We make programmable robot kits for schools and sell them through education dealers. Teachers ask for a challenge beyond line-following, so we want a two-wheel teaching robot that hangs itself from a pipe and climbs clear of the floor.

1. Volume is 1,000 kits a year. Works cost is at most 120 dollars a kit, tooling included, so that dealers can sell at about 250.
2. The bar is fixed by the classroom challenge: 3/4 inch schedule 40 PVC pipe, 26.7 mm outside, level, its underside 101.6 mm above the floor.
3. With no hand on it, the robot drives to the bar, hangs on, and raises its wheels at least 15 mm within 10 s of starting to lift. It then sets itself down and drives away.
4. It carries only itself. Hanging, it must bear three times its own weight, pulled plumb, because pupils will tug at it.
5. It stays up when switched off.
6. On the floor it reaches 0.2 m/s, measures the travel of each wheel, and is programmed by USB or radio.
7. The robot weighs at most 650 g and fits a storage tray of 300 x 260 mm.
8. It runs on 6 V from household cells that pupils can change.
9. Pupils of 12 and over put it together and take it apart without tools, and can see the lift work. Its pieces should be reusable in other mechanisms.
10. The kit includes a practice bar with at least 500 mm free between its supports. It stands firm on a table when the robot drives against it, and leaves no mark.
11. Use is indoors, at 10 to 35 °C.

We assemble and pack in house and have printers, a laser cutter and a small machine shop. Outside we use moulders, sheet-metal and turning shops, circuit-board assemblers, and the usual motor and hardware suppliers.

# The design

**What the lift must do**

At the 650 g limit the robot weighs 6.4 N. There are two load cases. Hanging under a pupil's tug, it carries three times its weight: 16 N at the expected 545 g. If the lift runs against something solid, the motor sets the force, so I have to limit the motor too.

The travel follows from the bar. Whatever reaches over it needs about 13 mm of free height to pass, then 20 mm to lift the wheels.

**Racks, not arms or a winch**

A swinging arm on a shaft at 63 mm must pass 13 mm over the pipe's top at 128 mm, so it is at least 78 mm long. After 33 mm of drop it stands 55 degrees over and needs 6.4 x 78 x sin 55 = 410 N mm. A rack on a pinion of 9 mm pitch radius needs 58 N mm. A winch needs as little, but a cord cannot push a hook up over the pipe.

One central hook would stand over the controller and let the robot tilt sideways. Two hooks, with racks 230 mm apart outside the chassis, keep it level. A motor for each would add cost and a synchronising problem, so one motor drives both through a cross shaft.

The racks travel 44.5 mm: 30 mm up from the hanging position to clear the bar, and 14.5 mm down to stow the hooks. On the bar the climb ends 3 mm above the hanging position, because the large gear then lies 1.8 mm under the pipe.

**Catching the pipe without another motor**

A loose finger hangs at each hook's mouth. Driving forward, the pipe pushes it back and over; it then drops in front of the pipe, and a bar on the hook's head stops it from swinging far forward. To leave, the robot raises its hooks fully and reverses. The fingertip, held on its stop, clears the pipe by only 0.5 mm, so the racks must reach their upper stops.

**One grid for everything**

Reusable pieces need a common hole pitch. The lift motor's case is 22.4 mm wide; in a frame three holes high, 9 mm pitch leaves walls of about 2 mm, while 8 mm would leave 0.6 mm. Module 1.125 then puts every gear pair on the grid: 12 and 20 teeth at 18 mm, 12 and 36 at 27 mm, and a 16-tooth pinion 9 mm from its rack. Shafts copy the motor's output, 5.4 mm round with flats at 3.7 mm, so any gear fits any shaft.

**Torque in the lift**

I take 60% efficiency for the gears and 50% for the rack guides, both to be tested. Two 3:1 stages, at some 70%, would ask 58/(9 x 0.7 x 0.5) = 18 N mm of a motor rated at 20. A third stage of 20:12 makes 15:1 and brings this to 58/(15 x 0.6 x 0.5) = 13 N mm.

The weak member is the cross shaft, notched to 4.4 x 3.7 mm. At full stall it would see 80 x 15 x 0.6 = 720 N mm, about 55 MPa in torsion, too near the limit of moist glass-filled nylon. The motor bridge therefore trips at 0.34 to 0.51 A. At the assumed 60% its upper limit gives 430 N mm and 33 MPa, but gears that lose less bring this back toward 55 MPa; their efficiency must be measured, and the bridge's sense resistor chosen to suit, before release. The lower limit gives 13 N at the hooks, twice the weight limit.

The pipe lies 26.5 mm ahead of the rack's pitch line, which tips the rack in its guide. Two pins 9 mm apart would each carry 2.9 times the hook's load. Keys on the guide plate stretch the guide to 22.5 mm and cut that to 1.2 times.

**Fitting the tray**

The lift motor's output lies 72 mm behind the cross shaft. With its tail forward, over the deck, the robot is 235 mm long; with its tail backward it would be 275 mm and miss the tray. The cross shaft passes 2.3 mm over the tyres.

**Wheels, cells and wiring**

Three identical encoder gearmotors keep purchasing simple. At 90 rpm a 60 mm wheel gives 0.28 m/s. Each wheel has 20 N mm rated, or 0.67 N at the floor; together that is a fifth of the weight limit. The balls, if they bore half the weight at a friction of 0.3, would take 0.15 of it. Two nylon balls carry the front.

Four AA cells lie under the controller in a central well. Each motor has a six-wire lead with a plug at each end. The lift's lead runs under the gears, gripped in slotted forks.

**Moulded or printed**

I estimate the chassis at 11 dollars moulded and 94 printed; printed, it would use most of the budget. So the large pieces, shafts and pins are moulded: ABS for structure, acetal for pins and large gears, PA6-GF30 for shafts. The chassis has windows over or under its catches, so its tool needs no slides. Small gears, racks, collars, links and hook heads are printed in PETG, where a tool would save little. The racks lie flat on the bed, so that the pull runs along the layers.

**A bar that stays put**

Pipe and stands weigh about 2.1 N. On feet reaching 26 mm each side, 2.1 x 26/115 = 0.5 N at the pipe tips them. At stall the wheels could push with 5.3 N if the tyres did not slip, which would need feet reaching 290 mm. I use narrow moulded stands and a strip of painter's tape over each sill. At an assumed peel force of 9 N a side, two strips hold 36 x 26/115 = 8 N.

**Order of assembly**

Controller, cells and cover go in first, then wheels, motors and balls. The lift gearbox is built on its frame and clipped to the rear rail. Each side's rack, hook and plate form one unit on a clip-on bracket. The cross shaft comes in two lengths, one from each side, joined by a sleeve, with both racks set on the same tooth. For service, brackets tilt off by hand and collars pull off sideways.

**Check against the brief**

- Cost: not costed, so the 120 dollars aren't shown; parts, work and the tools for 17 moulded shapes have to be added up before release. Moulding the large pieces, one lift motor and one motor type serve it.
- Bar: hooks and stands are drawn to the given pipe and height; met.
- Lift: 20 mm against 15, level and without the gear guard; with the guard it isn't shown yet. The robot should hang about 4 degrees tail down, which leaves some 18 mm; the gear guard may take at most 1.5 mm of that, so that 16.5 mm remain if the angle is right and a tenth is in hand if it is not.
- Time: 33 mm at 5.7 mm/s is about 6 s with the motor at 90 rpm; to be tested under load and on worn cells.
- Hooking on, setting down and leaving: to be tested, because of the 0.5 mm at the fingertips.
- Three times its weight: this puts 16 x 9 = 144 N mm on the cross shaft, a third of the motor's limit. Clips and holding friction are to be tested.
- Staying up switched off: there is no brake, only friction in guides and gears; to be tested.
- Floor speed: 0.28 m/s at 90 rpm; whether the motors keep the 64 rpm that 0.2 m/s needs, loaded and on worn cells, is to be tested. Wheel encoders, USB and radio: met.
- Mass 545 g of 650, estimated: met, with 105 g left for the guard. Size 264 x 235 mm in a tray of 300 x 260: met as drawn, without the guard.
- 6 V from four AA cells behind a snap cover: met.
- No tools: met for assembly; taking apart is to be tested. The twelve pins in the rail brackets end in the necks or in a 2 mm gap behind the block, and two hook-head pins in sunk pockets, where bare fingers cannot pinch them. The barbs of the short and long pins therefore slope at the back too, 0.6 mm over a length of 0.4 mm, so that a pull on the loop draws them out. A prong 9.8 mm long, bent in by 0.4 mm, presses with 3 x 2700 x 0.73 x 0.4/9.8^3 = 2.5 N. At an assumed friction of 0.2 the pull is 2 x 2.5 x (1.5 + 0.2)/(1 - 1.5 x 0.2) = 12 N, within reach of finger and thumb. Whether the pins still hold under three times the robot's weight, and with the lift stalled at the motor's limit, has to be tested.
- Visible lift and reusable pieces: met. Safety of the gears: missed. The open gears can pinch a finger. A clear guard must cover them, rack pinions included. How it is held beside the moving racks, the collars and the leads has to be worked out; with only 1.8 mm free under the pipe it may also cost some of the climb, which has to be worked out too.
- Practice bar: 592 mm free, met. Firmness is to be tested, and the bar must not be used untaped. The tape should leave no mark; to be tested on school tables.
- Indoor use at 10 to 35 °C: met, as even the printed PETG softens only near 70 °C; the motors and gears are unsealed.

I have not yet drawn the gear guard in the model below; it holds up the release.

design.py (build123d, millimetres) builds the pieces and their assembly, and ends with product, the parts list, where each made piece names the folder of its shop programs. Its other words: bodies: what moves as one, the first standing still; joins: how the copies of a body hold; joints: a tree, each at 0 in the pose drawn; stops: copies that meet at the end of a range; couples: gears, screws, belts and cables; cables: drawn only; order: each copy with the way it comes from, and how far; show: about six seconds of the product at work; yearly: how many are made in a year; spec: the ratings, loads, sizes and flows of such a product; drives: what moves each axis; tools: tool points with their payload. Part 1 of 3:

FILE: design.py
"""XRP two-wheel teaching robot with the XBS rack-and-pinion climber, hanging from its pipe.

x points forward, y to the robot's left, z up. The robot's heights count from the underside of its wheels.
"""
from functools import cache
from math import acos, atan2, cos, degrees, hypot, pi, radians, sin, sqrt, tan

from build123d import *


# Building system: one hole grid, and one shaft section, which is that of the gearmotor's output
GRID = 9
THIN = 3  # plates and collars
HOLE_D = 5.7
CROSS_D = 5.8  # holes across the pin holes
UPRIGHT_D, END_D = 5.6, 5.2  # holes in the third direction, and holes from an end
LEAD_IN = 0.3
SHAFT_D, SHAFT_FLAT = 5.4, 3.7
SLIP = 0.2  # of hubs on a shaft: its flats drive them, their neighbours keep them in place
PUSH = 0.04  # of the wheels' hubs; where one comes out loose, the flats still drive and the chassis' pad keeps the wheel on
PLAY = 0.2  # between faces that slide
LOOP_W, LOOP_L, LOOP_R, EYE = 7.5, 8, 2.8, 3.4
SHAFT_LOOP_W, SHAFT_EYE = 6.4, 2.2
BARB, BARB_LAND, PIN_NOSE, PIN_SLIT, PIN_SLIT_L, PIN_TIP_GAP = 0.4, 0.7, 1.9, 2.4, 11.5, 1.3  # the pins' split ends
BARB_BACK = 0.4  # length of the slope behind the barbs, within their land
NOTCH_PITCH, NOTCH_R, NOTCH_DEPTH = 3, 1.3, 0.5
COLLAR_D = 8.4  # of collars and of the gears' hubs
COLLAR_SPRING, RIB_DEPTH, RIB_TIP, RIB_CATCH = 1.1, 0.4, 0.8, 0.4  # the collars' back, and their ribs
SLEEVE_L, SLEEVE_W, SLEEVE_BACK, SLEEVE_WINDOW, SLEEVE_WEB = 4 * GRID - 2 * PLAY, 6.8, 4, (3.4, 5), 1.2
LINK_W, LINK_T = 8, 2.7
SHORT_GRIP, LONG_GRIP = THIN + GRID + PLAY, 2 * THIN + GRID + PLAY

# Mouldings
DRAFT, FIT_DRAFT = 1, 0.6  # of walls, and of faces that fit
ROOT_R = 0.6  # of inside corners
SHUT_DRAFT = 3  # of slits and windows, where steel shuts on steel
WEB, RIB, CORE_D = 2.4, 1.8, 3.6  # what is left of cored faces, and the holes that core a block

# Chassis
RAIL_Y, RAIL_W, RAIL_Z, RAIL_H = 95.5, 12, 19, 25.4
DECK_Z, RAIL_MID = RAIL_Z + RAIL_H, RAIL_Z + RAIL_H / 2
FRONT_X, REAR_X = 88, -44.5
RAIL_EDGE, RAIL_LOW_EDGE, RAIL_CORNER, RAIL_BLEND = 1.8, 0.6, 4, 2
PARTING_Z = RAIL_Z + RAIL_LOW_EDGE  # its widest line
WALL = 2
RAIL_WALL, RAIL_ROOF = 2.4, 3  # the rails are channels, open below
GROOVE_IN, GROOVE_W, GROOVE_DEPTH = 4, 3.6, 1  # for the clips, in the top of the rails
INDEX_PITCH, INDEX_W, INDEX_H = 19, 4, 1.6  # notches that locate the clips
BALL_D, BALL_X, BALL_Y = 25.4, 131.5, 81.5
SOCKET_L, SOCKET_W, SOCKET_R, SOCKET_Z, SOCKET_TURN, SOCKET_BLEND = 28.4, 23.6, 5.5, 8.8, 45, 9
ARCH_FOOT, ARCH_CROWN, ARCH_Z, BALL_CATCH, LIP_R, LIP_EDGE = 17, 12.6, 29, 0.3, 1.4, 0.8
SEAT_R, SEAT_W, SEAT_Z, LIP_TURN, LIP_ARC = BALL_D / 2 + PLAY, 20.4, 16, 35, 10  # the room in a socket, the rib that the ball bears on, and two lips
TONGUE_W, TONGUE_SLIT, CATCH, CATCH_W = 12, 1.2, 0.6, 6  # snap tongues for motors and board
WHEEL_FLOAT = 0.5  # from a wheel and the tip of its shaft to the pad that keeps it on
LEAD_X, LEAD_Y, LEAD_Z = 8, 26, 29.5  # clips that keep the lift's lead under the gears

# Wheels
WHEEL_D, TRACK, WHEEL_W, TYRE_CORD, GROOVE_FLANK = 60, 155, 5, 3.5, 55
AXLE_Z = WHEEL_D / 2
RIM_D, RIM_BORE, SPOKES, SPOKE_W, SPOKE_T, HUB_D, HUB_L = 55.6, 44, 5, 4, 2.6, 11, 7.6
WHEEL_TURN = {-1: 59, 1: 90}

# Gearmotor: TT size, output 5.4 x 3.7; its output is the z axis, its tail lies at +x
CASE_W, CASE_T, CASE_NOSE, CASE_END, CASE_WALL, CASE_SEAM = 22.4, 18.8, 11.2, 25.5, 1.2, -7
NECK_D, NECK_FLAT, NECK_END, TAIL_END, TAIL_R, OUTPUT_L = 20.6, 16.8, 37.5, 66, 6, 9
MOUNT_X, MOUNT_Y, MOUNT_D, LUG_X = 20.5, 8.75, 3, -14
CAN_D, CAN_FLAT, CAN_X, CAN_L = 19.2, 15, 23.5, 20.5
CAN_Z, SPINDLE_D, GEAR_PIN_X = -CASE_T / 2, 2, 11
ENCODER_X, ENCODER_T = 48.7, 1.2
FINE_MODULE = 0.5
BOX_TEETH = [(14, 30), (16, 28), (9, 36), (8, 26)]  # pinion and wheel of each stage, from the output back: 48.75 to 1
MOTOR_Y = (TRACK + WHEEL_W) / 2 - OUTPUT_L  # output face of the wheel motors, whose shafts end flush with the wheels
POCKET_X, POCKET_Y = (-CASE_NOSE - PLAY, TAIL_END + PLAY), (MOTOR_Y - CASE_T - PLAY, MOTOR_Y + PLAY)  # of the left wheel motor
POCKET_FLOOR, POCKET_ROOF, TONGUE_X = AXLE_Z - CASE_W / 2 - 0.1, AXLE_Z + CASE_W / 2 + 0.1, CASE_END - TONGUE_W / 2
MOTOR_RATED, MOTOR_STALL, MOTOR_RPM = 0.02, 0.08, 90  # N m at its output
IDLE_AMPS, STALL_AMPS = 0.15, 0.75
# The lift's bridge trips at 0.16 to 0.24 V, 0.34 to 0.51 A: 13 N at the hooks at least, 0.43 N m on the cross shaft at most
SENSE_OHMS, SENSE_VOLTS = 0.47, 0.2

# JST PH plugs and sockets, six ways
PH_PITCH, PH_L, PH_W, PH_H, PLUG_H = 2, 13.9, 4.5, 6, 8
PLUG_GRIP = 0.04
WIRE_D = 1.1
MOTOR_SOCKET_X, MOTOR_SOCKET_Y, MOTOR_SOCKET_Z = ENCODER_X - PH_W / 2, -1.2, -14

# Battery well and controller
WELL_X, WELL_Z, WELL_WALL, TIE_X = 44, 13, 2.3, 32
BOARD_L, BOARD_W, BOARD_T, BOARD_Z, BOARD_CORNER = 54, 63.5, 1.6, 35.4, 2
HOLDER_L, HOLDER_W, HOLDER_H, HOLDER_Z, HOLDER_WALL = 58, 63, 15, 33, 1.5
CELL_D, CELL_L, CELL_PITCH, CRADLE_D = 14.3, 50.3, 15.1, 14.7
BAY_L, BAY_W = HOLDER_L + 2 * PLAY, BOARD_W + 2 * PLAY
COVER_Z, COVER_T, COVER_TAB_X, COVER_TAB_W, COVER_TAB_L, COVER_TAB_T = 14.6, 2.4, 20, 5, 1.3, 2
LEDGE_Y = BAY_W / 2 + WELL_WALL + 0.6  # the cover's tabs and barb lie on ledges outside the well
COVER_SPRING_L, COVER_SPRING_W, COVER_SLOT = 40, 2, 1.2
SHELF = 9
BOARD_SOCKETS = {"right": (12.5, -27.5), "left": (12.5, 27.5), "lift": (-2.8, 27.5), "spare": (-2.8, -27.5)}
JACK_L, JACK_W, JACK_H, JACK_AXIS, JACK_Y = 14.4, 9, 11, 6.5, 9
JACK_LEGS, BARREL_L = [(13.7, 0), (7.7, 0), (10.7, -4.7)], 22  # from the jack's mouth
SERVO_HEADERS = [(-15.6, -25.6), (-15.6, -29.4)]
EXPANSION_AT, EXPANSION_WAYS, HEADER_PITCH, HEADER_H = (6.4, 1.5), 14, 2.54, 8.5
PICO_Y = -12
USB_AT, USB_L, USB_W, USB_H = (21, 20.6), 7.5, 2.5, 5.6  # upright, at the front, where nothing stands over it

# Rail bracket
CLIP_T, CLIP_REACH, CLIP_BUMP, NECK_H = 2.4, 9, 0.6, 18.4
CLIP_RAMP = 35  # behind the upper bump, so that a hand tilts the bracket off
CLIP_PLAY, BRACKET_OFF = 0.05, 4.5  # from the rail's face to the block
BRACKET = 4 * GRID

# Lift
MODULE, PRESSURE, BACKLASH = 1.125, 20, 0.2
SHIFT = 0.3  # profile shift: plus on the small gears, minus on their mates, so that no tip digs into a flank
GEAR_W, TOOTH_LEAD = GRID - THIN - 2 * PLAY, 0.6  # a gear with its hub or collar runs in one grid step
JOURNAL_L, BEARING_D = 4.6, COLLAR_D + 0.3  # the gears run on their round hubs
LARGE, SMALL, MEDIUM, PINION = 36, 12, 20, 16  # teeth: 20/12 x 36/12 x 36/12 = 15
PINION_R = MODULE * PINION / 2
SHAFT_X, SHAFT_Z, SHAFT_TURN = 11, RAIL_MID + 3.5 * GRID, 30  # the cross shaft passes 2.3 over the tyres
SECOND_X = SHAFT_X - MODULE * (LARGE + SMALL) / 2
FIRST_X = SECOND_X - MODULE * (LARGE + SMALL) / 2
LIFT_MOTOR_X = FIRST_X - MODULE * (MEDIUM + SMALL) / 2
FRAME_Y, FRAME_W, FRAME_H, FRAME_REAR = -6, 2 * GRID, 3 * GRID, -82.5  # left face of its front block; rear column of holes
FRAME_SLIT, FOOT_X, FOOT_T, GUSSET = 1.8, REAR_X - BRACKET_OFF - GRID, THIN, 14  # the frame's foot lies behind the rear bracket
BRACKET_X = SHAFT_X - GRID / 2
PLATE_Y = RAIL_Y + BRACKET_OFF + GRID  # inner face of the guide plates
RACK_T, RACK_X, RACK_Y = 6, SHAFT_X - 2 * GRID, PLATE_Y + THIN + PLAY
RACK_FOOT, RACK_TEETH_TOP = 18.5, 97
SLOT_W = SHAFT_FLAT + 0.3
RAISE, DRAW_IN = 30, 14.5  # the racks' travel, up and down to the ends of their slots
KEY_L, KEY_H, KEY_FLARE = GRID - HOLE_D, 2, 0.8  # keys on the guide plates, which take the hooks' moment
COLLAR_Y = RACK_Y + GEAR_W
SHAFT_END_Y, SLEEVE_Y = COLLAR_Y + 2 * THIN, FRAME_Y - FRAME_W - PLAY - SLEEVE_L / 2

# Gearbox, from right to left: frame's wall, first layer of gears, idlers' collars, beam, second layer and the collar that holds the beam's nose
WALL_Y, NOSE_COLLAR_Y = FRAME_Y + THIN, SHAFT_END_Y - 35.5 * NOTCH_PITCH
BEAM_Y, BEAM_H = NOSE_COLLAR_Y - THIN / 2 - PLAY, 12.5  # its left face
LAYER_Y = (WALL_Y + PLAY + GEAR_W, BEAM_Y + PLAY + GEAR_W)  # left faces of the two layers
IDLER_Y = LAYER_Y[1] + PLAY  # under the idler shafts' heads
IDLER_COLLAR_Y = IDLER_Y - 5.5 * NOTCH_PITCH
BEAM_T = BEAM_Y - IDLER_COLLAR_Y - THIN / 2 - PLAY
IDLER_W = IDLER_COLLAR_Y - THIN / 2 - WALL_Y - 2 * PLAY  # the idlers' inner gears fill the room between wall and collar
FRAME_GRIP = BEAM_Y - FRAME_Y + FRAME_W + PLAY

# Hooks: the leg is pinned to the rack, the arm lies on the pipe
HOOK_X, HOOK_Z, HOOK_TILT = RACK_X - 2, 87, 16
HOOK_LEG, HOOK_ARM = 2 * GRID, 6 * GRID  # from the lowest hole to the finger's shaft
HOOK_Y = RACK_Y - GRID / 2
RAMP = 40  # behind the seat: the robot slides down it against the fingers, however far it overran the pipe
BAR_GAP = 0.2
FINGER_STOP = (GRID / 2 + BAR_GAP, GRID / 2)  # the edge of the head's bar, from the finger's shaft
FINGER_TURN = degrees(acos(LINK_W / 2 / hypot(*FINGER_STOP)) - atan2(FINGER_STOP[1], FINGER_STOP[0]))

# Pipe: PVC of 1.05 inch outside (3/4 inch schedule 40), its underside 4 inches above the floor
PIPE_D, PIPE_CLEAR, PIPE_END = 26.7, 101.6, 383
PIPE_WALL, PIPE_L = 2.9, 610  # two feet, with a second stand at the right end
PIPE_Z = PIPE_CLEAR + PIPE_D / 2
STAND_T, STAND_RING, STAND_FOOT, STAND_BAR, STAND_CAP, BRACE_IN, BRACE_Z = 11, 15.8, 26, 4, 2, 1, 10
STAND_SILL, STAND_CHANNEL = 3, 1.6  # the bars are channels, open away from the pipe
STAND_GRIP, LAND_ARC, LAND_H = 0.08, 20, 0.3  # three lands in each socket press on the pipe, and the ring gives between them
TAPE_W, TAPE_L, TAPE_T = 36, 145, 0.15


def on_hook(along, up):
    """(x, z) of a point of the hook, given from its lowest hole."""
    tilt = radians(HOOK_TILT)
    return HOOK_X + along * cos(tilt) - up * sin(tilt), HOOK_Z + along * sin(tilt) + up * cos(tilt)


FINGER_X, FINGER_Z = on_hook(HOOK_ARM, HOOK_LEG)
PIPE_DROP = GRID / 2 + PIPE_D / 2  # the pipe lies in the corner between arm and finger
PIPE_BACK = (LINK_W / 2 + PIPE_D / 2 - PIPE_DROP * sin(radians(FINGER_TURN))) / cos(radians(FINGER_TURN))
PIPE_X, PIPE_ON_ROBOT = on_hook(HOOK_ARM - PIPE_BACK, HOOK_LEG - PIPE_DROP)
HANG = PIPE_Z - PIPE_ON_ROBOT  # from the floor to the wheels


def meshed(turn, teeth, other):
    """The angle of a gear with `other` teeth that meshes behind one at `turn`."""
    return (((180 - turn) * teeth / 360) % 1 - 0.5) * 360 / other


SECOND_TURN = meshed(SHAFT_TURN, LARGE, SMALL)
FIRST_TURN = meshed(SECOND_TURN, LARGE, SMALL)
LIFT_MOTOR_TURN = meshed(FIRST_TURN, MEDIUM, SMALL)

FROM_BELOW = (Align.CENTER, Align.CENTER, Align.MIN)
ALONG_X, ALONG_Y = (0, 90, 0), (90, 0, 0)
SIDES = (-1, 1)  # right, left


# Shared features

def row(count, start=None):
    """Places of holes on the grid, centred unless the first is given."""
    start = -(count - 1) * GRID / 2 if start is None else start
    return [start + k * GRID for k in range(count)]


def about(middle, width):
    return middle - width / 2, middle + width / 2


def both_sides(*shapes):
    """Features of the left side, and their mirror images."""
    return [*shapes, *[shape.mirror(Plane.XZ) for shape in shapes]]


def corners(outline):
    """The vertices at which a sketch turns sharply."""
    ends = [(edge @ t, edge % t) for edge in outline.edges() for t in (0, 1)]
    ways = lambda vertex: [way for point, way in ends if (point - Vector(vertex)).length < 0.001]
    return outline.vertices().filter_by(lambda vertex: abs(ways(vertex)[0].dot(ways(vertex)[1])) < 0.99)


def drafted(outline, base, top, angle=DRAFT, behind=0):
    """An extrusion along z that has its outline at `base`, narrows toward `top`, and runs on `behind` its base."""
    way = 1 if top > base else -1
    prism = Solid.extrude(Pos(Z=base - way * behind) * outline.face(), (0, 0, top - base + way * behind))
    return prism.draft(prism.faces().filter_by(lambda face: face.bounding_box().size.Z > 0.01), Plane((0, 0, base), z_dir=(0, 0, way)), angle)


def block(x, y, base, top, angle=DRAFT, radius=0, behind=0):
    """A drafted box between the limits x and y."""
    with BuildSketch() as plan:
        with Locations((sum(x) / 2, sum(y) / 2)):
            Rectangle(abs(x[1] - x[0]), abs(y[1] - y[0]))
        if radius:
            fillet(plan.vertices(), radius)
    return drafted(plan.sketch, base, top, angle, behind)


def pocket(x, y, floor, mouth, angle=FIT_DRAFT, radius=0):
    """A room between the limits x and y, which widens from its floor to its mouth."""
    return block(x, y, floor, mouth, -angle, radius)


def blunted(core, z, radius=ROOT_R):
    """A core with its edges rounded at that height, so that the moulding has no notch there."""
    return core.fillet(radius, core.edges().filter_by(lambda edge: all(abs((edge @ t).Z - z) < 0.01 for t in (0, 0.5, 1))))


def peg(x, y, diameter, base, top, angle=FIT_DRAFT):
    """A drafted boss, or the pin that cores a hole."""
    with BuildSketch() as plan:
        with Locations((x, y)):
            Circle(diameter / 2)
    return drafted(plan.sketch, base, top, angle)


@cache
def catch_way(height):
    """The way of the steel that comes down a wall at y = 0 and forms the back of a catch at z = 0."""
    with BuildPart() as way:
        add(pocket(about(0, CATCH_W + 1.2), (-THIN, WALL), 0, height, SHUT_DRAFT))
        add(pocket(about(0, 3 * CATCH_W), (0, 2 * THIN), 0, height), mode=Mode.INTERSECT)
    return way.part


@cache
def bore(length, diameter=HOLE_D, top=LEAD_IN, bottom=LEAD_IN, waist=None):
    """A grid hole along z, with a lead-in at each mouth; a mouth behind which a pin's barbs catch has none. A deep moulded one widens from its waist, where its two core pins meet."""
    h = length / 2
    r = lambda z: diameter / 2 + (0 if waist is None else abs(z - waist) * tan(radians(FIT_DRAFT)))
    wall = [(diameter / 2 + bottom if bottom else r(-h), -h), *[(r(z), z) for z in (bottom - h, waist, h - top) if z is not None], (diameter / 2 + top if top else r(h), h)]
    with BuildPart() as hole:
        with BuildSketch(Plane.XZ):
            Polygon((0, -h), *dict.fromkeys(wall), (0, h), align=None)
        revolve(axis=Axis.Z)
    return hole.part


@cache
def hub_seat(length):
    """A bearing for a gear's hub, from z = 0; a cone leads on to the shaft's hole."""
    r, cone = BEARING_D / 2, (BEARING_D - HOLE_D) / 2
    mouth = r + length * tan(radians(FIT_DRAFT))
    with BuildPart() as seat:
        with BuildSketch(Plane.XZ):
            Polygon((0, 0), (mouth + LEAD_IN, 0), (mouth, LEAD_IN), (r, length), (r - cone, length + cone), (0, length + cone), align=None)
        revolve(axis=Axis.Z)
    return seat.part


@cache
def shaft_section(grow=0.0):
    """Round with two flats; the flats face y."""
    with BuildSketch() as section:
        Circle((SHAFT_D + grow) / 2)
        Rectangle(2 * SHAFT_D, SHAFT_FLAT + grow, mode=Mode.INTERSECT)
    return section.sketch


@cache
def keyed_bore(length, grow=SLIP):
    """The bore of a hub, from z = 0, with a lead-in at each mouth."""
    with BuildPart() as hole:
        extrude(shaft_section(grow), amount=length)
        loft([shaft_section(grow + 2 * LEAD_IN).face(), Pos(Z=LEAD_IN) * shaft_section(grow).face()], ruled=True)
        loft([Pos(Z=length - LEAD_IN) * shaft_section(grow).face(), Pos(Z=length) * shaft_section(grow + 2 * LEAD_IN).face()], ruled=True)
    return hole.part


@cache
def gear_outline(teeth, module=MODULE, backlash=BACKLASH, shift=0.0):
    """Involute teeth, the first on the x axis."""
    pitch = module * teeth / 2
    base, tip, root = pitch * cos(radians(PRESSURE)), pitch + (1 + shift) * module, pitch - (1.25 - shift) * module
    roll = lambda r: tan(acos(min(base / r, 1))) - acos(min(base / r, 1))
    half = lambda r: ((pi + 4 * shift * tan(radians(PRESSURE))) * module - backlash) / 4 / pitch + roll(pitch) - roll(r)
    at = lambda r, angle: (r * cos(angle), r * sin(angle))
    step = 2 * pi / teeth
    radii = (base, (base + tip) / 2, tip)
    with BuildLine() as tooth:
        for side in (-1, 1):
            ThreePointArc(*[at(r, side * half(r)) for r in radii])
            Line(at(root, side * half(base)), at(base, side * half(base)))
        ThreePointArc(at(tip, -half(tip)), at(tip, 0), at(tip, half(tip)))
        ThreePointArc(at(root, half(base)), at(root, step / 2), at(root, step - half(base)))
    with BuildSketch() as outline:
        make_face([edge.rotate(Axis.Z, 360 * k / teeth) for k in range(teeth) for edge in tooth.edges()])
    return outline.sketch


@cache
def loop_head(width=LOOP_W, eye=EYE):
    """The pulling loop of pins and shafts, standing on z = 0."""
    with BuildPart() as head:
        with BuildSketch(Plane.XZ) as outline:
            Rectangle(width, LOOP_L, align=(Align.CENTER, Align.MIN))
            fillet(outline.vertices().group_by(Axis.Y)[-1], LOOP_R)
            with Locations((0, LOOP_L / 2 + 0.2)):
                RectangleRounded(eye, EYE, 0.9, mode=Mode.SUBTRACT)
        extrude(amount=SHAFT_FLAT / 2, both=True)
        chamfer(head.edges().filter_by(lambda e: abs(e.center().Y) > SHAFT_FLAT / 2 - 0.01 and e.center().Z > 0.01), 0.4)
    return head.part


def looped_pin(grip, pulls=True):
    """A snap pin: the head bears on z = 0, the split shank's barbs spring out beyond the grip. Sloped at the back, they give way to a pull on the loop; square ones hold until they are pinched."""
    r, barb, end = SHAFT_D / 2, HOLE_D / 2 + BARB, grip + PIN_NOSE
    with BuildPart() as pin:
        with BuildSketch(Plane.XY.offset(-grip)):  # the barbs are as round as the shank, so that their corners need no more pinch than their crests
            SlotOverall(2 * barb, SHAFT_D)
        extrude(amount=-PIN_NOSE)
        tip = pin.faces().sort_by(Axis.Z)[0]
        chamfer(tip.edges(), barb - r + 0.2, PIN_NOSE - BARB_LAND, reference=tip)
        if pulls:  # the slope starts just inside the shank, so that no step catches in the hole
            back = pin.faces().sort_by(Axis.Z)[-1]
            chamfer(back.edges(), barb - r + 0.05, BARB_BACK, reference=back)
        extrude(shaft_section(), amount=-grip)
        Box(LOOP_W, SHAFT_FLAT, 2 * end, mode=Mode.INTERSECT)
        with BuildSketch(Plane.XZ):
            with Locations((0, (PIN_SLIT_L + 1) / 2 - end)):
                SlotOverall(PIN_SLIT_L - 1, PIN_SLIT, rotation=90)
            with Locations((0, -end)):  # the tips meet before a pinch overstrains the prongs
                Rectangle(PIN_TIP_GAP, PIN_SLIT_L)
        extrude(amount=SHAFT_FLAT, both=True, mode=Mode.SUBTRACT)
        add(loop_head())
    return pin.part


def ribbed_shaft(length):
    """A shaft with a loop at z = 0; the notches in its round sides take the collars."""
    notches = [(side * (SHAFT_D / 2 - NOTCH_DEPTH + NOTCH_R), -(k + 0.5) * NOTCH_PITCH) for side in (-1, 1) for k in range(int((length - 2) / NOTCH_PITCH))]
    with BuildPart() as shaft:
        extrude(shaft_section(), amount=-length)
        chamfer(shaft.faces().sort_by(Axis.Z)[0].edges(), 0.5)
        with BuildSketch(Plane.XZ):
            with Locations(*notches):
                Circle(NOTCH_R)
        extrude(amount=SHAFT_FLAT, both=True, mode=Mode.SUBTRACT)
        add(loop_head(SHAFT_LOOP_W, SHAFT_EYE))
    return shaft.part


def spur_gear(teeth, shift=0.0, hub=0, width=GEAR_W):
    """A gear that stands on z = 0, with its hub on top; a pinion's teeth are chamfered, so that they slide into mesh."""
    with BuildPart() as gear:
        extrude(gear_outline(teeth, shift=shift), amount=width)
        if teeth <= PINION:
            with BuildPart(mode=Mode.INTERSECT) as blank:
                Cylinder(MODULE * (teeth / 2 + 1 + shift) + PLAY, width, align=FROM_BELOW)
                chamfer(blank.edges().filter_by(GeomType.CIRCLE), TOOTH_LEAD + PLAY)
        if hub:
            Cylinder(COLLAR_D / 2, width + hub, align=FROM_BELOW)
            chamfer(gear.edges().group_by(Axis.Z)[-1], LEAD_IN)
        add(keyed_bore(width + hub), mode=Mode.SUBTRACT)
    return gear.part


def thin_link(holes):
    """A flat link with round ends; its first hole is the z axis, the others lie toward -y."""
    with BuildPart() as link:
        with BuildSketch():
            with Locations((0, -(holes - 1) * GRID / 2)):
                SlotCenterToCenter((holes - 1) * GRID, LINK_W, rotation=90)
        extrude(amount=LINK_T / 2, both=True)
        with Locations(*[(0, -y) for y in row(holes, 0)]):
            add(bore(LINK_T), mode=Mode.SUBTRACT)
    return link.part


# Base

def socket_place(side):
    return Location((BALL_X, side * BALL_Y, 0), (0, 0, -side * SOCKET_TURN))


@cache
def socket_arch():
    """The slot across a socket, which lets its jaws spring."""
    with BuildPart() as slot:
        with BuildSketch(Plane.XZ) as arch:
            flank = [(ARCH_FOOT, 0), (ARCH_FOOT, SOCKET_Z - PLAY), (ARCH_FOOT / 2, SOCKET_Z - PLAY), (ARCH_CROWN / 2, ARCH_Z)]
            Polygon(*flank, *[(-x, z) for x, z in reversed(flank)], align=None)
            fillet(arch.vertices().group_by(Axis.Y)[-1], 5.5)
            fillet(arch.vertices().group_by(Axis.Y)[1].sort_by(Axis.X)[1:3], LIP_R)
        extrude(amount=SOCKET_W, both=True)
        add(pocket(about(0, 3 * ARCH_FOOT), about(0, SOCKET_W), ARCH_Z + 1, 1, SHUT_DRAFT), mode=Mode.INTERSECT)
    return slot.part


def lip_places():
    return [socket_place(1) * Rot(Z=LIP_TURN + turn) for turn in (0, 180)]


@cache
def ball_seat():
    """A rib under a socket's roof, on which the ball bears."""
    with BuildPart() as rib:
        add(block(about(0, 2 * SEAT_R + 0.6), about(0, RIB), DECK_Z - WEB, SEAT_Z, FIT_DRAFT))
        with Locations((0, 0, BALL_D / 2)):
            Cylinder(SEAT_R, SEAT_W, rotation=ALONG_Y, mode=Mode.SUBTRACT)
        add(socket_arch(), mode=Mode.SUBTRACT)
    return rib.part


@cache
def ball_lip():
    """One of the two lips that a ball snaps past."""
    tip = BALL_D / 2 - BALL_CATCH
    with BuildPart() as lip:
        with BuildSketch(Plane.XZ.rotated((0, 0, -LIP_ARC / 2))):
            Polygon((tip, SOCKET_Z + 0.3), (SEAT_R + PLAY, SOCKET_Z), (SEAT_R + PLAY, SOCKET_Z + 2), (tip, SOCKET_Z + 0.7), align=None)
        revolve(axis=Axis.Z, revolution_arc=LIP_ARC)
    return lip.part


@cache
def chassis_cores():
    """The rooms, slits and notches that open downward."""
    inner, roof, below = RAIL_Y - RAIL_W, DECK_Z - RAIL_ROOF, WELL_Z - 1
    (x0, x1), (y0, y1), bay_x = POCKET_X, POCKET_Y, about(WELL_X, BAY_L)
    with BuildSketch() as channel:
        with Locations((REAR_X + RAIL_WALL, 0)):
            Rectangle(BALL_X - SOCKET_R - REAR_X - RAIL_WALL, 2 * (RAIL_Y - RAIL_WALL), align=(Align.MIN, Align.CENTER))
        with Locations((FRONT_X - RAIL_WALL, 0)):
            RectangleRounded(BALL_X, 2 * (inner + RAIL_WALL), RAIL_BLEND + RAIL_WALL, align=(Align.MIN, Align.CENTER), mode=Mode.SUBTRACT)
        with Locations(((FRONT_X + REAR_X) / 2, 0)):
            RectangleRounded(FRONT_X - REAR_X - 2 * (RAIL_W - RAIL_WALL), 2 * (inner + RAIL_WALL), RAIL_BLEND + RAIL_WALL, mode=Mode.SUBTRACT)
        with Locations(socket_place(-1), socket_place(1)):
            RectangleRounded(SOCKET_L, SOCKET_W, 1, mode=Mode.SUBTRACT)
        with Locations((bay_x[1] + WELL_WALL + 0.1, 0)):
            Rectangle(RAIL_W / 2, BAY_W + 1, align=(Align.MIN, Align.CENTER))
        fillet(corners(channel), 1.1)
    with BuildSketch() as seat:
        Circle(SEAT_R)
        Rectangle(2 * BALL_D, SEAT_W, mode=Mode.INTERSECT)
    with BuildSketch(Plane.XZ.offset(-y1 + 1)) as hub_way:
        Polygon((-HUB_D / 2 - 1.6, below), (HUB_D / 2 + 1.6, below), (HUB_D / 2 + 0.3, AXLE_Z + HUB_D / 2 + 0.6), (-HUB_D / 2 - 0.3, AXLE_Z + HUB_D / 2 + 0.6), align=None)
        fillet(hub_way.vertices().group_by(Axis.Y)[-1], HUB_D / 2)
    side_notches = [BRACKET_X + (k - 1.5) * INDEX_PITCH for k in range(8)]
    front_notches = [k * INDEX_PITCH for k in range(-3, 4)]
    rear_notches = [side * (FRAME_Y - BRACKET / 2 + (0.5 - k) * INDEX_PITCH) for side in SIDES for k in range(4)]
    notch = block(about(RAIL_WALL / 2, 3 * RAIL_WALL), about(0, INDEX_W), RAIL_Z, RAIL_Z + INDEX_H, 35)
    return [
        # channels under the rails; the front one is wider where the well's wall closes it
        blunted(drafted(channel.sketch, PARTING_Z, roof, behind=1), roof),
        *[Pos(FRONT_X, y) * Rot(Z=180) * notch for y in front_notches], *[Pos(REAR_X, y) * notch for y in rear_notches],
        # the holder's bay, the way for its leads, and the ways for the cover's tabs and barb
        pocket(bay_x, about(0, BAY_W), HOLDER_Z, below, radius=1),
        pocket(about(bay_x[0], 2 * THIN), about(JACK_Y, 6), RAIL_Z + 7, below, SHUT_DRAFT),
        *[pocket(about(x, COVER_TAB_W + 0.6), (side * (BAY_W / 2 - 1), side * (LEDGE_Y - PLAY)), COVER_Z + COVER_T + 1, below, SHUT_DRAFT) for x, side in cover_catches()],
        *both_sides(
            socket_place(1) * blunted(drafted(seat.sketch, SOCKET_Z, roof, behind=1), roof), socket_place(1) * socket_arch(),
            *[Pos(x, RAIL_Y) * Rot(Z=-90) * notch for x in side_notches],
            # a motor's pocket, the hollows behind and before it, and the ways for its lug, its socket and the wheel's hub
            blunted(pocket(POCKET_X, POCKET_Y, POCKET_ROOF, below, radius=2 * ROOT_R), POCKET_ROOF),
            *[blunted(pocket(x, POCKET_Y, POCKET_ROOF, below, radius=1), POCKET_ROOF) for x in ((REAR_X + RAIL_W - 0.4, x0 - WALL), (x1 + WALL, FRONT_X - RAIL_W + 0.4))],
            pocket(about(x0, 4 * WALL), about(MOTOR_Y + CAN_Z, THIN), AXLE_Z + THIN, below),
            pocket(about(MOTOR_SOCKET_X, PH_W + 2), (y0 - WEB, y0 + 1), AXLE_Z - MOTOR_SOCKET_Y + PH_L / 2 + 0.5, below, SHUT_DRAFT),
            Solid.extrude(hub_way.sketch.face(), (0, 3 * WALL, 0)) & pocket(about(0, 2 * HUB_D), (y0, y1 + WEB), POCKET_ROOF, below, SHUT_DRAFT),
            # slits beside the motor's tongues
            *[pocket(about(TONGUE_X + side * (TONGUE_W + TONGUE_SLIT) / 2, TONGUE_SLIT), y, POCKET_ROOF - 2, below, SHUT_DRAFT) for side in SIDES for y in ((y0 - WEB, y0 + 1), (y1 - 1, y1 + WEB))],
            # under the board's catch, and under the tie, where the lift's lead passes
            Location((WELL_X, BAY_W / 2 + 0.1, BOARD_Z + BOARD_T + 0.1), (180, 0, 0)) * catch_way(BOARD_Z + BOARD_T - below),
            pocket(about(TIE_X, THIN), (LEDGE_Y + WEB, y0 - 2 * WEB), HOLDER_Z, RAIL_Z - 1, SHUT_DRAFT)),
    ]


@cache
def chassis_windows():
    """The rooms and slits that open upward; those over catches and ledges let the mould draw without slides."""
    above, (y0, y1), bay_x = DECK_Z + 1, POCKET_Y, about(WELL_X, BAY_L)
    with BuildPart() as over_lip:
        add(pocket((SEAT_R - WALL, SEAT_R + 1), about(0, THIN), SOCKET_Z + 0.3, above, SHUT_DRAFT))
        add(peg(0, 0, 2 * SEAT_R + 0.1, SOCKET_Z, above, -FIT_DRAFT), mode=Mode.INTERSECT)
    return [
        # the board's room, and the way for the large gear and the barrel plug
        pocket(bay_x, about(0, BAY_W), HOLDER_Z, above, radius=1),
        pocket(about(bay_x[0], 2 * THIN), about(JACK_Y - 3.5, 2 * JACK_W), BOARD_Z + THIN, above, DRAFT),
        *[pocket(about(x, COVER_TAB_W + 0.6), (side * (LEDGE_Y - 0.3), side * (LEDGE_Y + THIN)), COVER_Z, PARTING_Z, SHUT_DRAFT) for x, side in cover_catches()],
        *both_sides(
            *[place * over_lip.part for place in lip_places()],
            *[Location((TONGUE_X, y, POCKET_FLOOR - 0.5), (0, 0, turn)) * catch_way(above - POCKET_FLOOR) for y, turn in ((y0 - 0.3, 0), (y1 + 0.3, 180))],
            # slits beside the board's tongue, and the slot that grips the lift's lead, six wires one over the other
            *[pocket(about(WELL_X + side * (TONGUE_W + TONGUE_SLIT) / 2, TONGUE_SLIT), (BAY_W / 2 - 1, BAY_W / 2 + WEB), RAIL_Z + 2, above, SHUT_DRAFT) for side in SIDES],
            pocket(about(LEAD_X, WIRE_D + 0.1), about(LEAD_Y, 2 * WEB), LEAD_Z - 4.5, above)),
    ]


def cover_catches():
    """Place and side of the battery cover's two tabs and its barb."""
    return [(WELL_X - COVER_TAB_X, -1), (WELL_X + COVER_TAB_X, -1), (WELL_X, 1)]


def make_chassis():
    inner, (y0, y1) = RAIL_Y - RAIL_W, POCKET_Y
    well_x, well_y, housing = about(WELL_X, BAY_L + 2 * WELL_WALL), about(0, BAY_W + 2 * WELL_WALL), (y0 - WEB, y1 + WEB)
    with BuildPart() as chassis:
        # rails, with an arm and a ball socket at each front corner
        with BuildSketch(mode=Mode.PRIVATE) as plan:
            with Locations((REAR_X, 0)):
                Rectangle(BALL_X - SOCKET_R - REAR_X, 2 * RAIL_Y, align=(Align.MIN, Align.CENTER))
            fillet(plan.vertices().group_by(Axis.X)[0], RAIL_CORNER)
            with Locations((FRONT_X, 0)):
                RectangleRounded(BALL_X, 2 * inner, RAIL_BLEND, align=(Align.MIN, Align.CENTER), mode=Mode.SUBTRACT)
            add(socket_plan())
        add(drafted(plan.sketch, PARTING_Z, DECK_Z))
        chamfer(chassis.faces().sort_by(Axis.Z)[-1].edges(), RAIL_EDGE)
        # between the rails stand the well, the motors' housings and two ties
        with BuildSketch(mode=Mode.PRIVATE) as openings:
            with Locations(((FRONT_X + REAR_X) / 2, 0)):
                RectangleRounded(FRONT_X - REAR_X - 2 * RAIL_W, 2 * inner, RAIL_BLEND)
            with Locations((well_x[0], 0)):
                RectangleRounded(FRONT_X, 2 * well_y[1], WALL, align=(Align.MIN, Align.CENTER), mode=Mode.SUBTRACT)
            with Locations(*[(0, side * sum(housing) / 2) for side in SIDES]):
                Rectangle(2 * FRONT_X, housing[1] - housing[0], mode=Mode.SUBTRACT)
            with Locations((TIE_X, 0)):
                Rectangle(WEB, 2 * y0, mode=Mode.SUBTRACT)
            fillet(corners(openings), 2 * ROOT_R)
        add([drafted(opening, PARTING_Z, DECK_Z + 1, -DRAFT) for opening in openings.faces()], mode=Mode.SUBTRACT)
        # the rails' lower edge, and the sockets' jaws
        with BuildPart():
            add(drafted(plan.sketch, PARTING_Z, RAIL_Z, 45))
            add(pocket((REAR_X + RAIL_W, FRONT_X - RAIL_W), (-inner, inner), PARTING_Z, RAIL_Z - 1, DRAFT, RAIL_BLEND), mode=Mode.SUBTRACT)
        for outline in socket_plan().faces():
            with BuildPart():
                add(drafted(outline, PARTING_Z, SOCKET_Z, FIT_DRAFT))
                fillet(edges().group_by(Axis.Z)[0], LIP_EDGE)
        # the clips' grooves on top
        with BuildSketch(Plane.XY.offset(DECK_Z)):
            arm_end, middle = BALL_X - SOCKET_L / 2 - 4, GROOVE_IN + GROOVE_W / 2
            with Locations(*[((REAR_X + RAIL_W + arm_end) / 2, side * (RAIL_Y - middle)) for side in SIDES]):
                Rectangle(arm_end - REAR_X - RAIL_W, GROOVE_W)
            with Locations((REAR_X + middle, 0), (FRONT_X - middle, 0)):
                Rectangle(GROOVE_W, 2 * inner - 2 * WALL)
        extrude(amount=-GROOVE_DEPTH, mode=Mode.SUBTRACT)
        # the well's skirt, with a strap for each catch of its cover
        add(block(well_x, well_y, PARTING_Z, WELL_Z, FIT_DRAFT, WALL))
        add([block(about(x, COVER_TAB_W + 2 * WEB), (side * (BAY_W / 2 + 1), side * (LEDGE_Y + RIB)), PARTING_Z, WELL_Z) for x, side in cover_catches()])
        # the housings' lower edges with the feet of their tongues, pads outside the wheels' hubs, and forks for the lift's lead
        add(both_sides(
            block((REAR_X + RAIL_W - 1.5, FRONT_X - RAIL_W + 1.5), housing, PARTING_Z, RAIL_Z),
            block(about(TONGUE_X, TONGUE_W), (housing[0] + 0.1, housing[1] - 0.1), RAIL_Z, POCKET_FLOOR - 1.7),
            block(about(0, WEB), ((TRACK + WHEEL_W) / 2 + WHEEL_FLOAT - 0.1, inner + 1), PARTING_Z, AXLE_Z + HUB_D / 2, FIT_DRAFT),
            block((LEAD_X - 3.5, well_x[0] + 1), about(LEAD_Y, WEB), PARTING_Z, LEAD_Z + 6.5)))
        add(chassis_cores(), mode=Mode.SUBTRACT)
        add(chassis_windows(), mode=Mode.SUBTRACT)
        # what the balls bear on, and their lips
        add(both_sides(socket_place(1) * ball_seat(), *[place * ball_lip() for place in lip_places()]))
        # corner shelves between holder and board, with ribs that locate the board
        with BuildSketch(Plane.XY.offset(HOLDER_Z)):
            with Locations((WELL_X, 0)):
                Rectangle(BAY_L + 1, BAY_W + 1)
                with BuildSketch(mode=Mode.PRIVATE) as opening:
                    Rectangle(BAY_L + 2, BAY_W + 2)
                    chamfer(opening.vertices(), SHELF + 2)
                add(opening.sketch, mode=Mode.SUBTRACT)
        extrude(amount=BOARD_Z - HOLDER_Z)
        add(both_sides(*[block((WELL_X + side * (BOARD_L / 2 + PLAY), WELL_X + side * (BAY_L / 2 + 1)), about(BOARD_W / 2 - 4.5, RIB), BOARD_Z, BOARD_Z + THIN) for side in SIDES]))
        # the tongues' catches
        with BuildSketch(Plane.YZ.offset(TONGUE_X)):
            for y, way in ((y0, 1), (y1, -1), (-y0, -1), (-y1, 1)):
                root, reach = y - way * 0.5, y + way * (PLAY + CATCH)
                Polygon(*[(root, POCKET_FLOOR - 1.7), (reach, POCKET_FLOOR - 0.5), (reach, POCKET_FLOOR - 0.2), (root, POCKET_FLOOR + 1.1)][::way], align=None)
        extrude(amount=CATCH_W / 2, both=True)
        with BuildSketch(Plane.YZ.offset(WELL_X)):
            for side in SIDES:
                root, reach, under = side * (BAY_W / 2 + 0.3), side * (BOARD_W / 2 - CATCH), BOARD_Z + BOARD_T + 0.1
                Polygon(*[(root, under), (root, under + 2.9), (reach, under + 0.5), (reach, under)][::side], align=None)
        extrude(amount=CATCH_W / 2, both=True)
    return chassis.part


@cache
def socket_plan():
    """Both sockets, turned inward and flush with the outside of the side rails."""
    with BuildSketch() as plan:
        with Locations(socket_place(-1), socket_place(1)):
            RectangleRounded(SOCKET_L, SOCKET_W, SOCKET_R)
        Rectangle(4 * BALL_X, 2 * RAIL_Y, mode=Mode.INTERSECT)
        fillet([v for v in plan.vertices() if abs(v.Y) > RAIL_Y - 0.01 and v.X > BALL_X], SOCKET_BLEND)
    return plan.sketch


@cache
def index_key():
    """A key for a rail's notch, lying along x."""
    with BuildPart() as key:
        with BuildSketch(Plane.YZ):
            Trapezoid(INDEX_W + 0.1, INDEX_H + PLAY, 55, align=(Align.CENTER, Align.MIN))
        extrude(amount=1, both=True)
    return key.part


def make_battery_cover():
    """Hooks in by two tabs and snaps shut; a fingernail pushes the barb back off its ledge."""
    half = BAY_W / 2 - PLAY
    with BuildPart() as cover:
        with BuildSketch():
            RectangleRounded(BAY_L - 2 * PLAY, 2 * half, 1)
            with Locations((0, half - COVER_SPRING_W - COVER_SLOT / 2)):
                SlotOverall(COVER_SPRING_L, COVER_SLOT, mode=Mode.SUBTRACT)
            with Locations((0, half - 16)):  # finger hole
                Circle(7, mode=Mode.SUBTRACT)
        extrude(amount=COVER_T)
        with Locations(*[(side * COVER_TAB_X, -half, 0) for side in (-1, 1)]):
            Box(COVER_TAB_W, 2 * (LEDGE_Y + COVER_TAB_L - half), COVER_TAB_T, align=FROM_BELOW)
        with BuildSketch(Plane.YZ):
            Polygon((half, 0), (LEDGE_Y + CATCH, 0), (LEDGE_Y + CATCH, 0.6), (LEDGE_Y - 0.4, COVER_T), (half, COVER_T), align=None)
        extrude(amount=COVER_TAB_W / 2, both=True)
        with Locations(*[(sx * (HOLDER_L / 2 - HOLDER_WALL), 0, COVER_T) for sx in (-1, 1)]):  # ribs under the holder's ends
            Box(HOLDER_WALL, HOLDER_W / 2, HOLDER_Z - HOLDER_H - COVER_Z - COVER_T, align=FROM_BELOW)
    return cover.part


def make_wheel():
    """The outer face lies on z = 0."""
    with BuildPart() as wheel:
        Cylinder(RIM_D / 2, WHEEL_W, align=FROM_BELOW)
        with BuildSketch(Plane.XY) as windows:
            Circle(RIM_BORE / 2)
            Circle(HUB_D / 2 + 1, mode=Mode.SUBTRACT)
            with PolarLocations(RIM_D / 4, SPOKES):
                Rectangle(RIM_D / 2, SPOKE_W, mode=Mode.SUBTRACT)
            fillet(windows.vertices(), 2)
        extrude(amount=WHEEL_W, mode=Mode.SUBTRACT)
        with Locations((0, 0, SPOKE_T)):
            Cylinder(RIM_BORE / 2 + 1.2, WHEEL_W, align=FROM_BELOW, mode=Mode.SUBTRACT)
        with BuildSketch(Plane.XZ) as groove:  # for the tyre
            seat = (WHEEL_D - TYRE_CORD) / 2
            root = seat - TYRE_CORD / 2 / cos(radians(GROOVE_FLANK))
            spread = (WHEEL_D / 2 - root) / tan(radians(GROOVE_FLANK))
            Polygon((root, WHEEL_W / 2), (WHEEL_D / 2, WHEEL_W / 2 - spread), (WHEEL_D / 2, WHEEL_W / 2 + spread), align=None)
            fillet(groove.vertices().sort_by(Axis.X)[0], TYRE_CORD / 2)
        revolve(axis=Axis.Z, mode=Mode.SUBTRACT)
        add(peg(0, 0, HUB_D, SPOKE_T, HUB_L, DRAFT))
        add(keyed_bore(HUB_L, -PUSH), mode=Mode.SUBTRACT)
    return wheel.part


def make_tyre():
    with BuildPart() as tyre:
        Torus((WHEEL_D - TYRE_CORD) / 2, TYRE_CORD / 2)
    return tyre.part


def make_caster_ball():
    with BuildPart() as ball:
        Sphere(BALL_D / 2)
    return ball.part


# Gearmotor

@cache
def can_section(diameter, flats):
    """A flat-sided round in the motor's cross plane."""
    with BuildSketch() as section:
        Circle(diameter / 2)
        Rectangle(2 * diameter, flats, mode=Mode.INTERSECT)
    return section.sketch


def across_motor(x):
    return Plane.YZ.offset(x).shift_origin((x, 0, CAN_Z))


@cache
def gear_case():
    """Both halves: the gear chamber, and the neck that cradles the can."""
    with BuildPart() as case:
        with BuildSketch() as plan:
            with Locations((-CASE_NOSE, 0)):
                Rectangle(CASE_NOSE + CASE_END, CASE_W, align=(Align.MIN, Align.CENTER))
            fillet(plan.vertices().group_by(Axis.X)[0], 4)
        extrude(amount=-CASE_T)
        chamfer(case.edges().group_by(Axis.Z)[0] + case.edges().group_by(Axis.Z)[-1], 0.4)
        extrude(across_motor(CASE_END) * can_section(NECK_D, NECK_FLAT), amount=NECK_END - CASE_END)
        with BuildSketch(Plane.XY.offset(CAN_Z)):
            with Locations((-CASE_NOSE, 0)):
                SlotCenterToCenter(-2 * (LUG_X + CASE_NOSE), 5)
            with Locations((LUG_X, 0)):
                Circle(1.2, mode=Mode.SUBTRACT)
        extrude(amount=1.2, both=True)
        with BuildSketch(Plane.XY.offset(-CASE_WALL)):
            with Locations((4.3, 0)):
                RectangleRounded(28.6, CASE_W - 2 * CASE_WALL, 6)
            with Locations((18, 0)):
                Rectangle(7, 8)
        extrude(amount=2 * CASE_WALL - CASE_T, mode=Mode.SUBTRACT)
        extrude(across_motor(CAN_X) * can_section(CAN_D, CAN_FLAT), amount=CAN_L, mode=Mode.SUBTRACT)
        with Locations((CAN_X, 0, CAN_Z)):
            Cylinder(3, 6, rotation=ALONG_X, mode=Mode.SUBTRACT)
        with Locations((MOUNT_X, MOUNT_Y), (MOUNT_X, -MOUNT_Y)):
            Cylinder(MOUNT_D / 2, 3 * CASE_T, mode=Mode.SUBTRACT)
        with Locations((CASE_END - 1.9, MOUNT_Y + 0.5, -CASE_T), (CASE_END - 1.9, -MOUNT_Y - 0.5, -CASE_T)):  # screw wells
            Cylinder(1, 6, mode=Mode.SUBTRACT)
        Cylinder(SHAFT_D / 2 + 0.05, 2 * CASE_WALL, mode=Mode.SUBTRACT)
        with Locations((0, 0, 0.4 - CASE_T)):
            Cylinder(1.55, CASE_WALL, align=FROM_BELOW, mode=Mode.SUBTRACT)
        with Locations((GEAR_PIN_X, 0, CAN_Z)):
            Cylinder(SPINDLE_D / 2, CASE_T - 0.8, mode=Mode.SUBTRACT)
    return case.part


def make_gear_case():
    with BuildPart() as half:
        add(gear_case())
        split(bisect_by=Plane.XY.offset(CASE_SEAM), keep=Keep.BOTTOM)
    return half.part


def make_gear_case_lid():
    with BuildPart() as half:
        add(gear_case())
        split(bisect_by=Plane.XY.offset(CASE_SEAM), keep=Keep.TOP)
    return half.part

def make_motor_can():
    """Steel can with its magnets and end bearings."""
    with BuildPart() as can:
        extrude(across_motor(CAN_X) * can_section(CAN_D, CAN_FLAT), amount=CAN_L)
        with Locations((CAN_X, 0, CAN_Z)):
            Cylinder(3, 3, rotation=ALONG_X)
        with Locations((CAN_X + CAN_L / 2, 0, CAN_Z)):
            Cylinder(6.8, CAN_L - 4, rotation=ALONG_X, mode=Mode.SUBTRACT)
            Cylinder(SPINDLE_D / 2 + 0.03, 2 * CAN_L, rotation=ALONG_X, mode=Mode.SUBTRACT)
    return can.part


def make_motor_rotor():
    """Spindle with pinion, three-pole armature, commutator and the encoder's magnet, along z."""
    start = GEAR_PIN_X + 5
    with BuildPart() as rotor:
        with Locations((0, 0, start)):
            Cylinder(SPINDLE_D / 2, ENCODER_X + 7 - start, align=FROM_BELOW)
        extrude(Pos(Z=start) * gear_outline(BOX_TEETH[3][0], FINE_MODULE, 0.1), amount=5)
        with BuildSketch(Plane.XY.offset(CAN_X + 3)):
            Circle(6.4)
            with PolarLocations(6, 3):
                Rectangle(5, 1.6, mode=Mode.SUBTRACT)
        extrude(amount=11)
        with Locations((0, 0, CAN_X + 14)):
            Cylinder(2, 4.3, align=FROM_BELOW)
        with Locations((0, 0, ENCODER_X + 3.2)):
            Cylinder(6, 3, align=FROM_BELOW)
    return rotor.part


def make_gear_pin():
    with BuildPart() as pin:
        Cylinder(SPINDLE_D / 2, CASE_T - 0.8)
    return pin.part


def make_crown_gear():
    """First stage: face teeth under the motor's pinion."""
    teeth, floor = BOX_TEETH[3][1], CASE_WALL + 0.1 - CASE_T
    with BuildPart() as gear:
        extrude(Pos(Z=floor) * gear_outline(BOX_TEETH[2][0], 0.48, 0.1), amount=3.7)
        with Locations((0, 0, floor + 3.7)):
            Cylinder(7.2, 1.6, align=FROM_BELOW)
            Cylinder(2, 6.9, align=FROM_BELOW)
        with Locations((0, 0, floor + 5.3)):
            with PolarLocations(FINE_MODULE * teeth / 2, teeth):
                Box(1.2, 0.45, 0.85, align=FROM_BELOW)
        Cylinder(SPINDLE_D / 2 + 0.04, 3 * CASE_T, mode=Mode.SUBTRACT)
    return gear.part


def make_second_gear():
    """Runs free on the output shaft."""
    floor = CASE_WALL + 0.1 - CASE_T
    with BuildPart() as gear:
        extrude(Pos(Z=floor + 0.6) * gear_outline(BOX_TEETH[2][1], 0.48, 0.1), amount=2.6)
        with Locations((0, 0, floor)):
            Cylinder(3, 11, align=FROM_BELOW)
        extrude(Pos(Z=-7.2) * gear_outline(BOX_TEETH[1][0], FINE_MODULE, 0.1), amount=2.8)
        Cylinder(1.54, 3 * CASE_T, mode=Mode.SUBTRACT)
    return gear.part


def make_third_gear():
    """Runs on the steel pin."""
    with BuildPart() as gear:
        extrude(Pos(Z=-6.8) * gear_outline(BOX_TEETH[1][1], FINE_MODULE, 0.1), amount=2.2)
        extrude(Pos(Z=-4.6) * gear_outline(BOX_TEETH[0][0], FINE_MODULE, 0.1), amount=3.3)
        Cylinder(SPINDLE_D / 2 + 0.04, 3 * CASE_T, mode=Mode.SUBTRACT)
    return gear.part


def make_output_shaft():
    with BuildPart() as shaft:
        extrude(Pos(Z=0.2) * shaft_section(), amount=OUTPUT_L - 0.2)
        chamfer(shaft.faces().sort_by(Axis.Z)[-1].edges(), LEAD_IN)
        with Locations((0, 0, -0.6)):
            Cylinder(SHAFT_D / 2, 1.6)
        extrude(Pos(Z=-4.3) * gear_outline(BOX_TEETH[0][1], FINE_MODULE, 0.1), amount=3)
        with Locations((0, 0, 0.5 - CASE_T)):
            Cylinder(1.5, CASE_T - 4, align=FROM_BELOW)
    return shaft.part


def make_encoder_cap():
    with BuildPart() as cap:
        with BuildSketch(across_motor(NECK_END)) as section:
            add(can_section(CASE_W, CASE_T))
            fillet(section.vertices().filter_by(lambda v: abs(v.Y) > 1), TAIL_R)
        extrude(amount=TAIL_END - NECK_END)
        fillet(cap.edges().group_by(Axis.X)[0] + cap.edges().group_by(Axis.X)[-1], CASE_WALL)
        extrude(across_motor(NECK_END) * can_section(CAN_D, CAN_FLAT), amount=TAIL_END - NECK_END - CASE_WALL, mode=Mode.SUBTRACT)
        with Locations((TAIL_END, CASE_W / 2, CAN_Z), (TAIL_END, -CASE_W / 2, CAN_Z)):  # the tail steps in
            Box(14, 2, CASE_T, mode=Mode.SUBTRACT)
        with Locations((MOTOR_SOCKET_X, MOTOR_SOCKET_Y, -CASE_T)):  # window for the socket
            Box(PH_W, PH_L, CASE_T + MOTOR_SOCKET_Z, align=FROM_BELOW, mode=Mode.SUBTRACT)
    return cap.part


def make_encoder_board():
    """Carries two Hall sensors and the socket."""
    with BuildPart() as board:
        extrude(across_motor(ENCODER_X) * can_section(CAN_D, CAN_FLAT), amount=ENCODER_T)
        with Locations(*[(ENCODER_X + ENCODER_T + 0.7, side * 3.5, CAN_Z + 3.5) for side in (-1, 1)]):
            Box(1.4, 3, 2.4)
        with Locations((ENCODER_X, 0, CAN_Z)):
            Cylinder(2, 6, rotation=ALONG_X, mode=Mode.SUBTRACT)
    return board.part


# Electrics

def make_ph_socket():
    """JST PH, six ways, with the key slot in one long wall."""
    with BuildPart() as socket:
        Box(PH_L, PH_W, PH_H, align=FROM_BELOW)
        with Locations((0, 0, 1.5)):
            Box(PH_L - 1, PH_W - 1, PH_H, align=FROM_BELOW, mode=Mode.SUBTRACT)
        with Locations((0, PH_W / 2, 2.5)):
            Box(4.5 * PH_PITCH, 2, PH_H, align=FROM_BELOW, mode=Mode.SUBTRACT)
    return socket.part


def make_ph_plug():
    """JST PHR-6."""
    with BuildPart() as plug:
        with Locations((0, 0, 1.5)):
            Box(PH_L - 1 + PLUG_GRIP, PH_W - 1 + PLUG_GRIP, PLUG_H - 1.5, align=FROM_BELOW)
        with Locations((0, 0, PLUG_H - 1)):
            Box(PH_L, PH_W - 1, 1, align=FROM_BELOW)
        with Locations(*[(side * 2 * PH_PITCH, PH_W / 2 - 0.5, 3) for side in (-1, 1)]):  # keys
            Box(0.8, 1, PLUG_H - 3, align=FROM_BELOW)
        with Locations((0, 0, PLUG_H)):
            with GridLocations(PH_PITCH, 0, 6, 1):
                Box(1.4, 1.6, 2, mode=Mode.SUBTRACT)
    return plug.part


def make_controller_board():
    with BuildPart() as board:
        with BuildSketch():
            RectangleRounded(BOARD_L, BOARD_W, BOARD_CORNER)
            with Locations(*[(x - BOARD_L / 2, y + JACK_Y) for x, y in JACK_LEGS]):
                Circle(0.8, mode=Mode.SUBTRACT)
        extrude(amount=BOARD_T)
    return board.part


def make_barrel_jack():
    """For a 5.5 x 2.1 plug; the mouth lies at x = 0."""
    with BuildPart() as jack:
        Box(3.5, JACK_W, JACK_H, align=(Align.MIN, Align.CENTER, Align.MIN))
        Box(JACK_L, JACK_W, JACK_AXIS, align=(Align.MIN, Align.CENTER, Align.MIN))
        with Locations((JACK_L / 2, 0, JACK_AXIS)):
            Cylinder(4, JACK_L, rotation=ALONG_X)
        with Locations((0, 0, JACK_AXIS)):
            Cylinder((5.5 - PLUG_GRIP) / 2, 19, rotation=ALONG_X, mode=Mode.SUBTRACT)
    return jack.part


def make_barrel_plug():
    """5.5 x 2.1."""
    with BuildPart() as plug:
        with BuildSketch(Plane.XY):
            Polygon((9.5, 0), (9.5, 5.5 / 2), (0, 5.5 / 2), (0, 4), (-14, 4), (-BARREL_L, 2.4), (-BARREL_L, 0), align=None)
        revolve(axis=Axis.X)
    return plug.part


def make_usb_socket():
    """USB Micro-B, upright: the shell takes a plug of 6.85 x 1.8."""
    with BuildPart() as socket:
        with BuildSketch() as shell:
            Rectangle(USB_L, USB_W)
            chamfer(shell.vertices().group_by(Axis.Y)[0], 0.9)
        extrude(amount=USB_H)
        with BuildSketch(Plane.XY.offset(USB_H)) as mouth:
            Rectangle(6.9, 1.85)
            chamfer(mouth.vertices().group_by(Axis.Y)[0], 0.7)
            with Locations((0, 0.3)):
                Rectangle(5, 0.6, mode=Mode.SUBTRACT)
        extrude(amount=-3.5, mode=Mode.SUBTRACT)
    return socket.part


def make_servo_header():
    with BuildPart() as header:
        Box(3 * HEADER_PITCH, HEADER_PITCH, 2.5, align=FROM_BELOW)
        with GridLocations(HEADER_PITCH, 0, 3, 1):
            Box(0.64, 0.64, HEADER_H, align=FROM_BELOW)
    return header.part


def make_expansion_socket():
    with BuildPart() as strip:
        Box(EXPANSION_WAYS * HEADER_PITCH, HEADER_PITCH, HEADER_H, align=FROM_BELOW)
        with Locations((0, 0, HEADER_H)):
            with GridLocations(HEADER_PITCH, 0, EXPANSION_WAYS, 1):
                Box(1, 1, 12, mode=Mode.SUBTRACT)
    return strip.part


CELLS = [((k - 1.5) * CELL_PITCH, 1 if k % 2 else -1) for k in range(4)]  # place across the holder, and the way its plus points
CELL_Z, CELL_PLUS = HOLDER_WALL + CELL_D / 2, HOLDER_L / 2 - HOLDER_WALL - 0.8
CONTACT_D, CONTACT_SEAT, CONTACT_L = 9, 0.7, HOLDER_L / 2 - HOLDER_WALL + CELL_PLUS - CELL_L


def make_battery_holder():
    """Tray for four AA cells, with a plate at each plus end."""
    with BuildPart() as tray:
        Box(HOLDER_L, HOLDER_W, HOLDER_H, align=FROM_BELOW)
        fillet(tray.edges().filter_by(Axis.Z), 1)
        with Locations((0, 0, CELL_Z)):
            Box(HOLDER_L - 2 * HOLDER_WALL, 3 * CELL_PITCH + CRADLE_D + 0.1, HOLDER_H, align=FROM_BELOW, mode=Mode.SUBTRACT)
        with Locations(*[(0, y, HOLDER_WALL + CRADLE_D / 2) for y, way in CELLS]):
            Cylinder(CRADLE_D / 2, HOLDER_L - 2 * HOLDER_WALL, rotation=ALONG_X, mode=Mode.SUBTRACT)
        with Locations(*[(way * (CELL_PLUS + 0.4), y, CELL_Z) for y, way in CELLS]):
            Cylinder(3, 0.8, rotation=ALONG_X)
        with Locations(*[(way * (HOLDER_WALL - HOLDER_L / 2), y, CELL_Z) for y, way in CELLS]):  # seats of the springs
            Cylinder(CONTACT_D / 2, 2 * CONTACT_SEAT, rotation=ALONG_X, mode=Mode.SUBTRACT)
    return tray.part


def make_contact_spring():
    with BuildPart() as spring:
        with BuildSketch(Plane.XZ):
            r = CONTACT_D / 2
            Polygon((r - 0.6, -CONTACT_SEAT), (r, -CONTACT_SEAT), (r, 0), (2.8, CONTACT_L), (2.2, CONTACT_L), (r - 0.6, 0), align=None)
        revolve(axis=Axis.Z)
    return spring.part


def make_cell():
    """IEC LR6 (AA)."""
    with BuildPart() as cell:
        Cylinder(CELL_D / 2, CELL_L - 1.2, align=FROM_BELOW)
        chamfer(cell.edges().filter_by(GeomType.CIRCLE), 0.4)
        Cylinder(2.55, CELL_L, align=FROM_BELOW)
    return cell.part


# Climber

@cache
def bracket_holes():
    """The grid's holes, and between them the holes that core block and neck."""
    face = Plane.XZ.offset(BRACKET_OFF + GRID)
    deep = BRACKET_OFF + GRID - WALL
    return [*[face * Pos(x, z, -GRID / 2) * bore(GRID, bottom=0) for x in row(4) for z in row(4)],
            *[face * peg(x, z, HOLE_D, -GRID, -deep) for x in row(4)[::3] for z in row(2)],
            *[face * peg(x, z, CORE_D + 0.4, 0, RIB - GRID) for x in row(3) for z in row(3)],
            *[face * peg(side * (GRID + 0.6), 0, WEB, WALL - GRID, -deep) for side in SIDES]]


@cache
def bracket_windows():
    """On the rail's side: a relief round the keys, and rooms for the pins' barbs."""
    return [Plane.XZ * pocket(about(0, INDEX_PITCH + INDEX_W + 0.6), (-RAIL_H / 2 - PLAY, NECK_H / 2), 0.3, -2 * CLIP_REACH),
            *[Plane.XZ * pocket(about(0, 2 * GRID - 1.4), about(z, 7), BRACKET_OFF, 0, radius=2.5) for z in row(2)]]
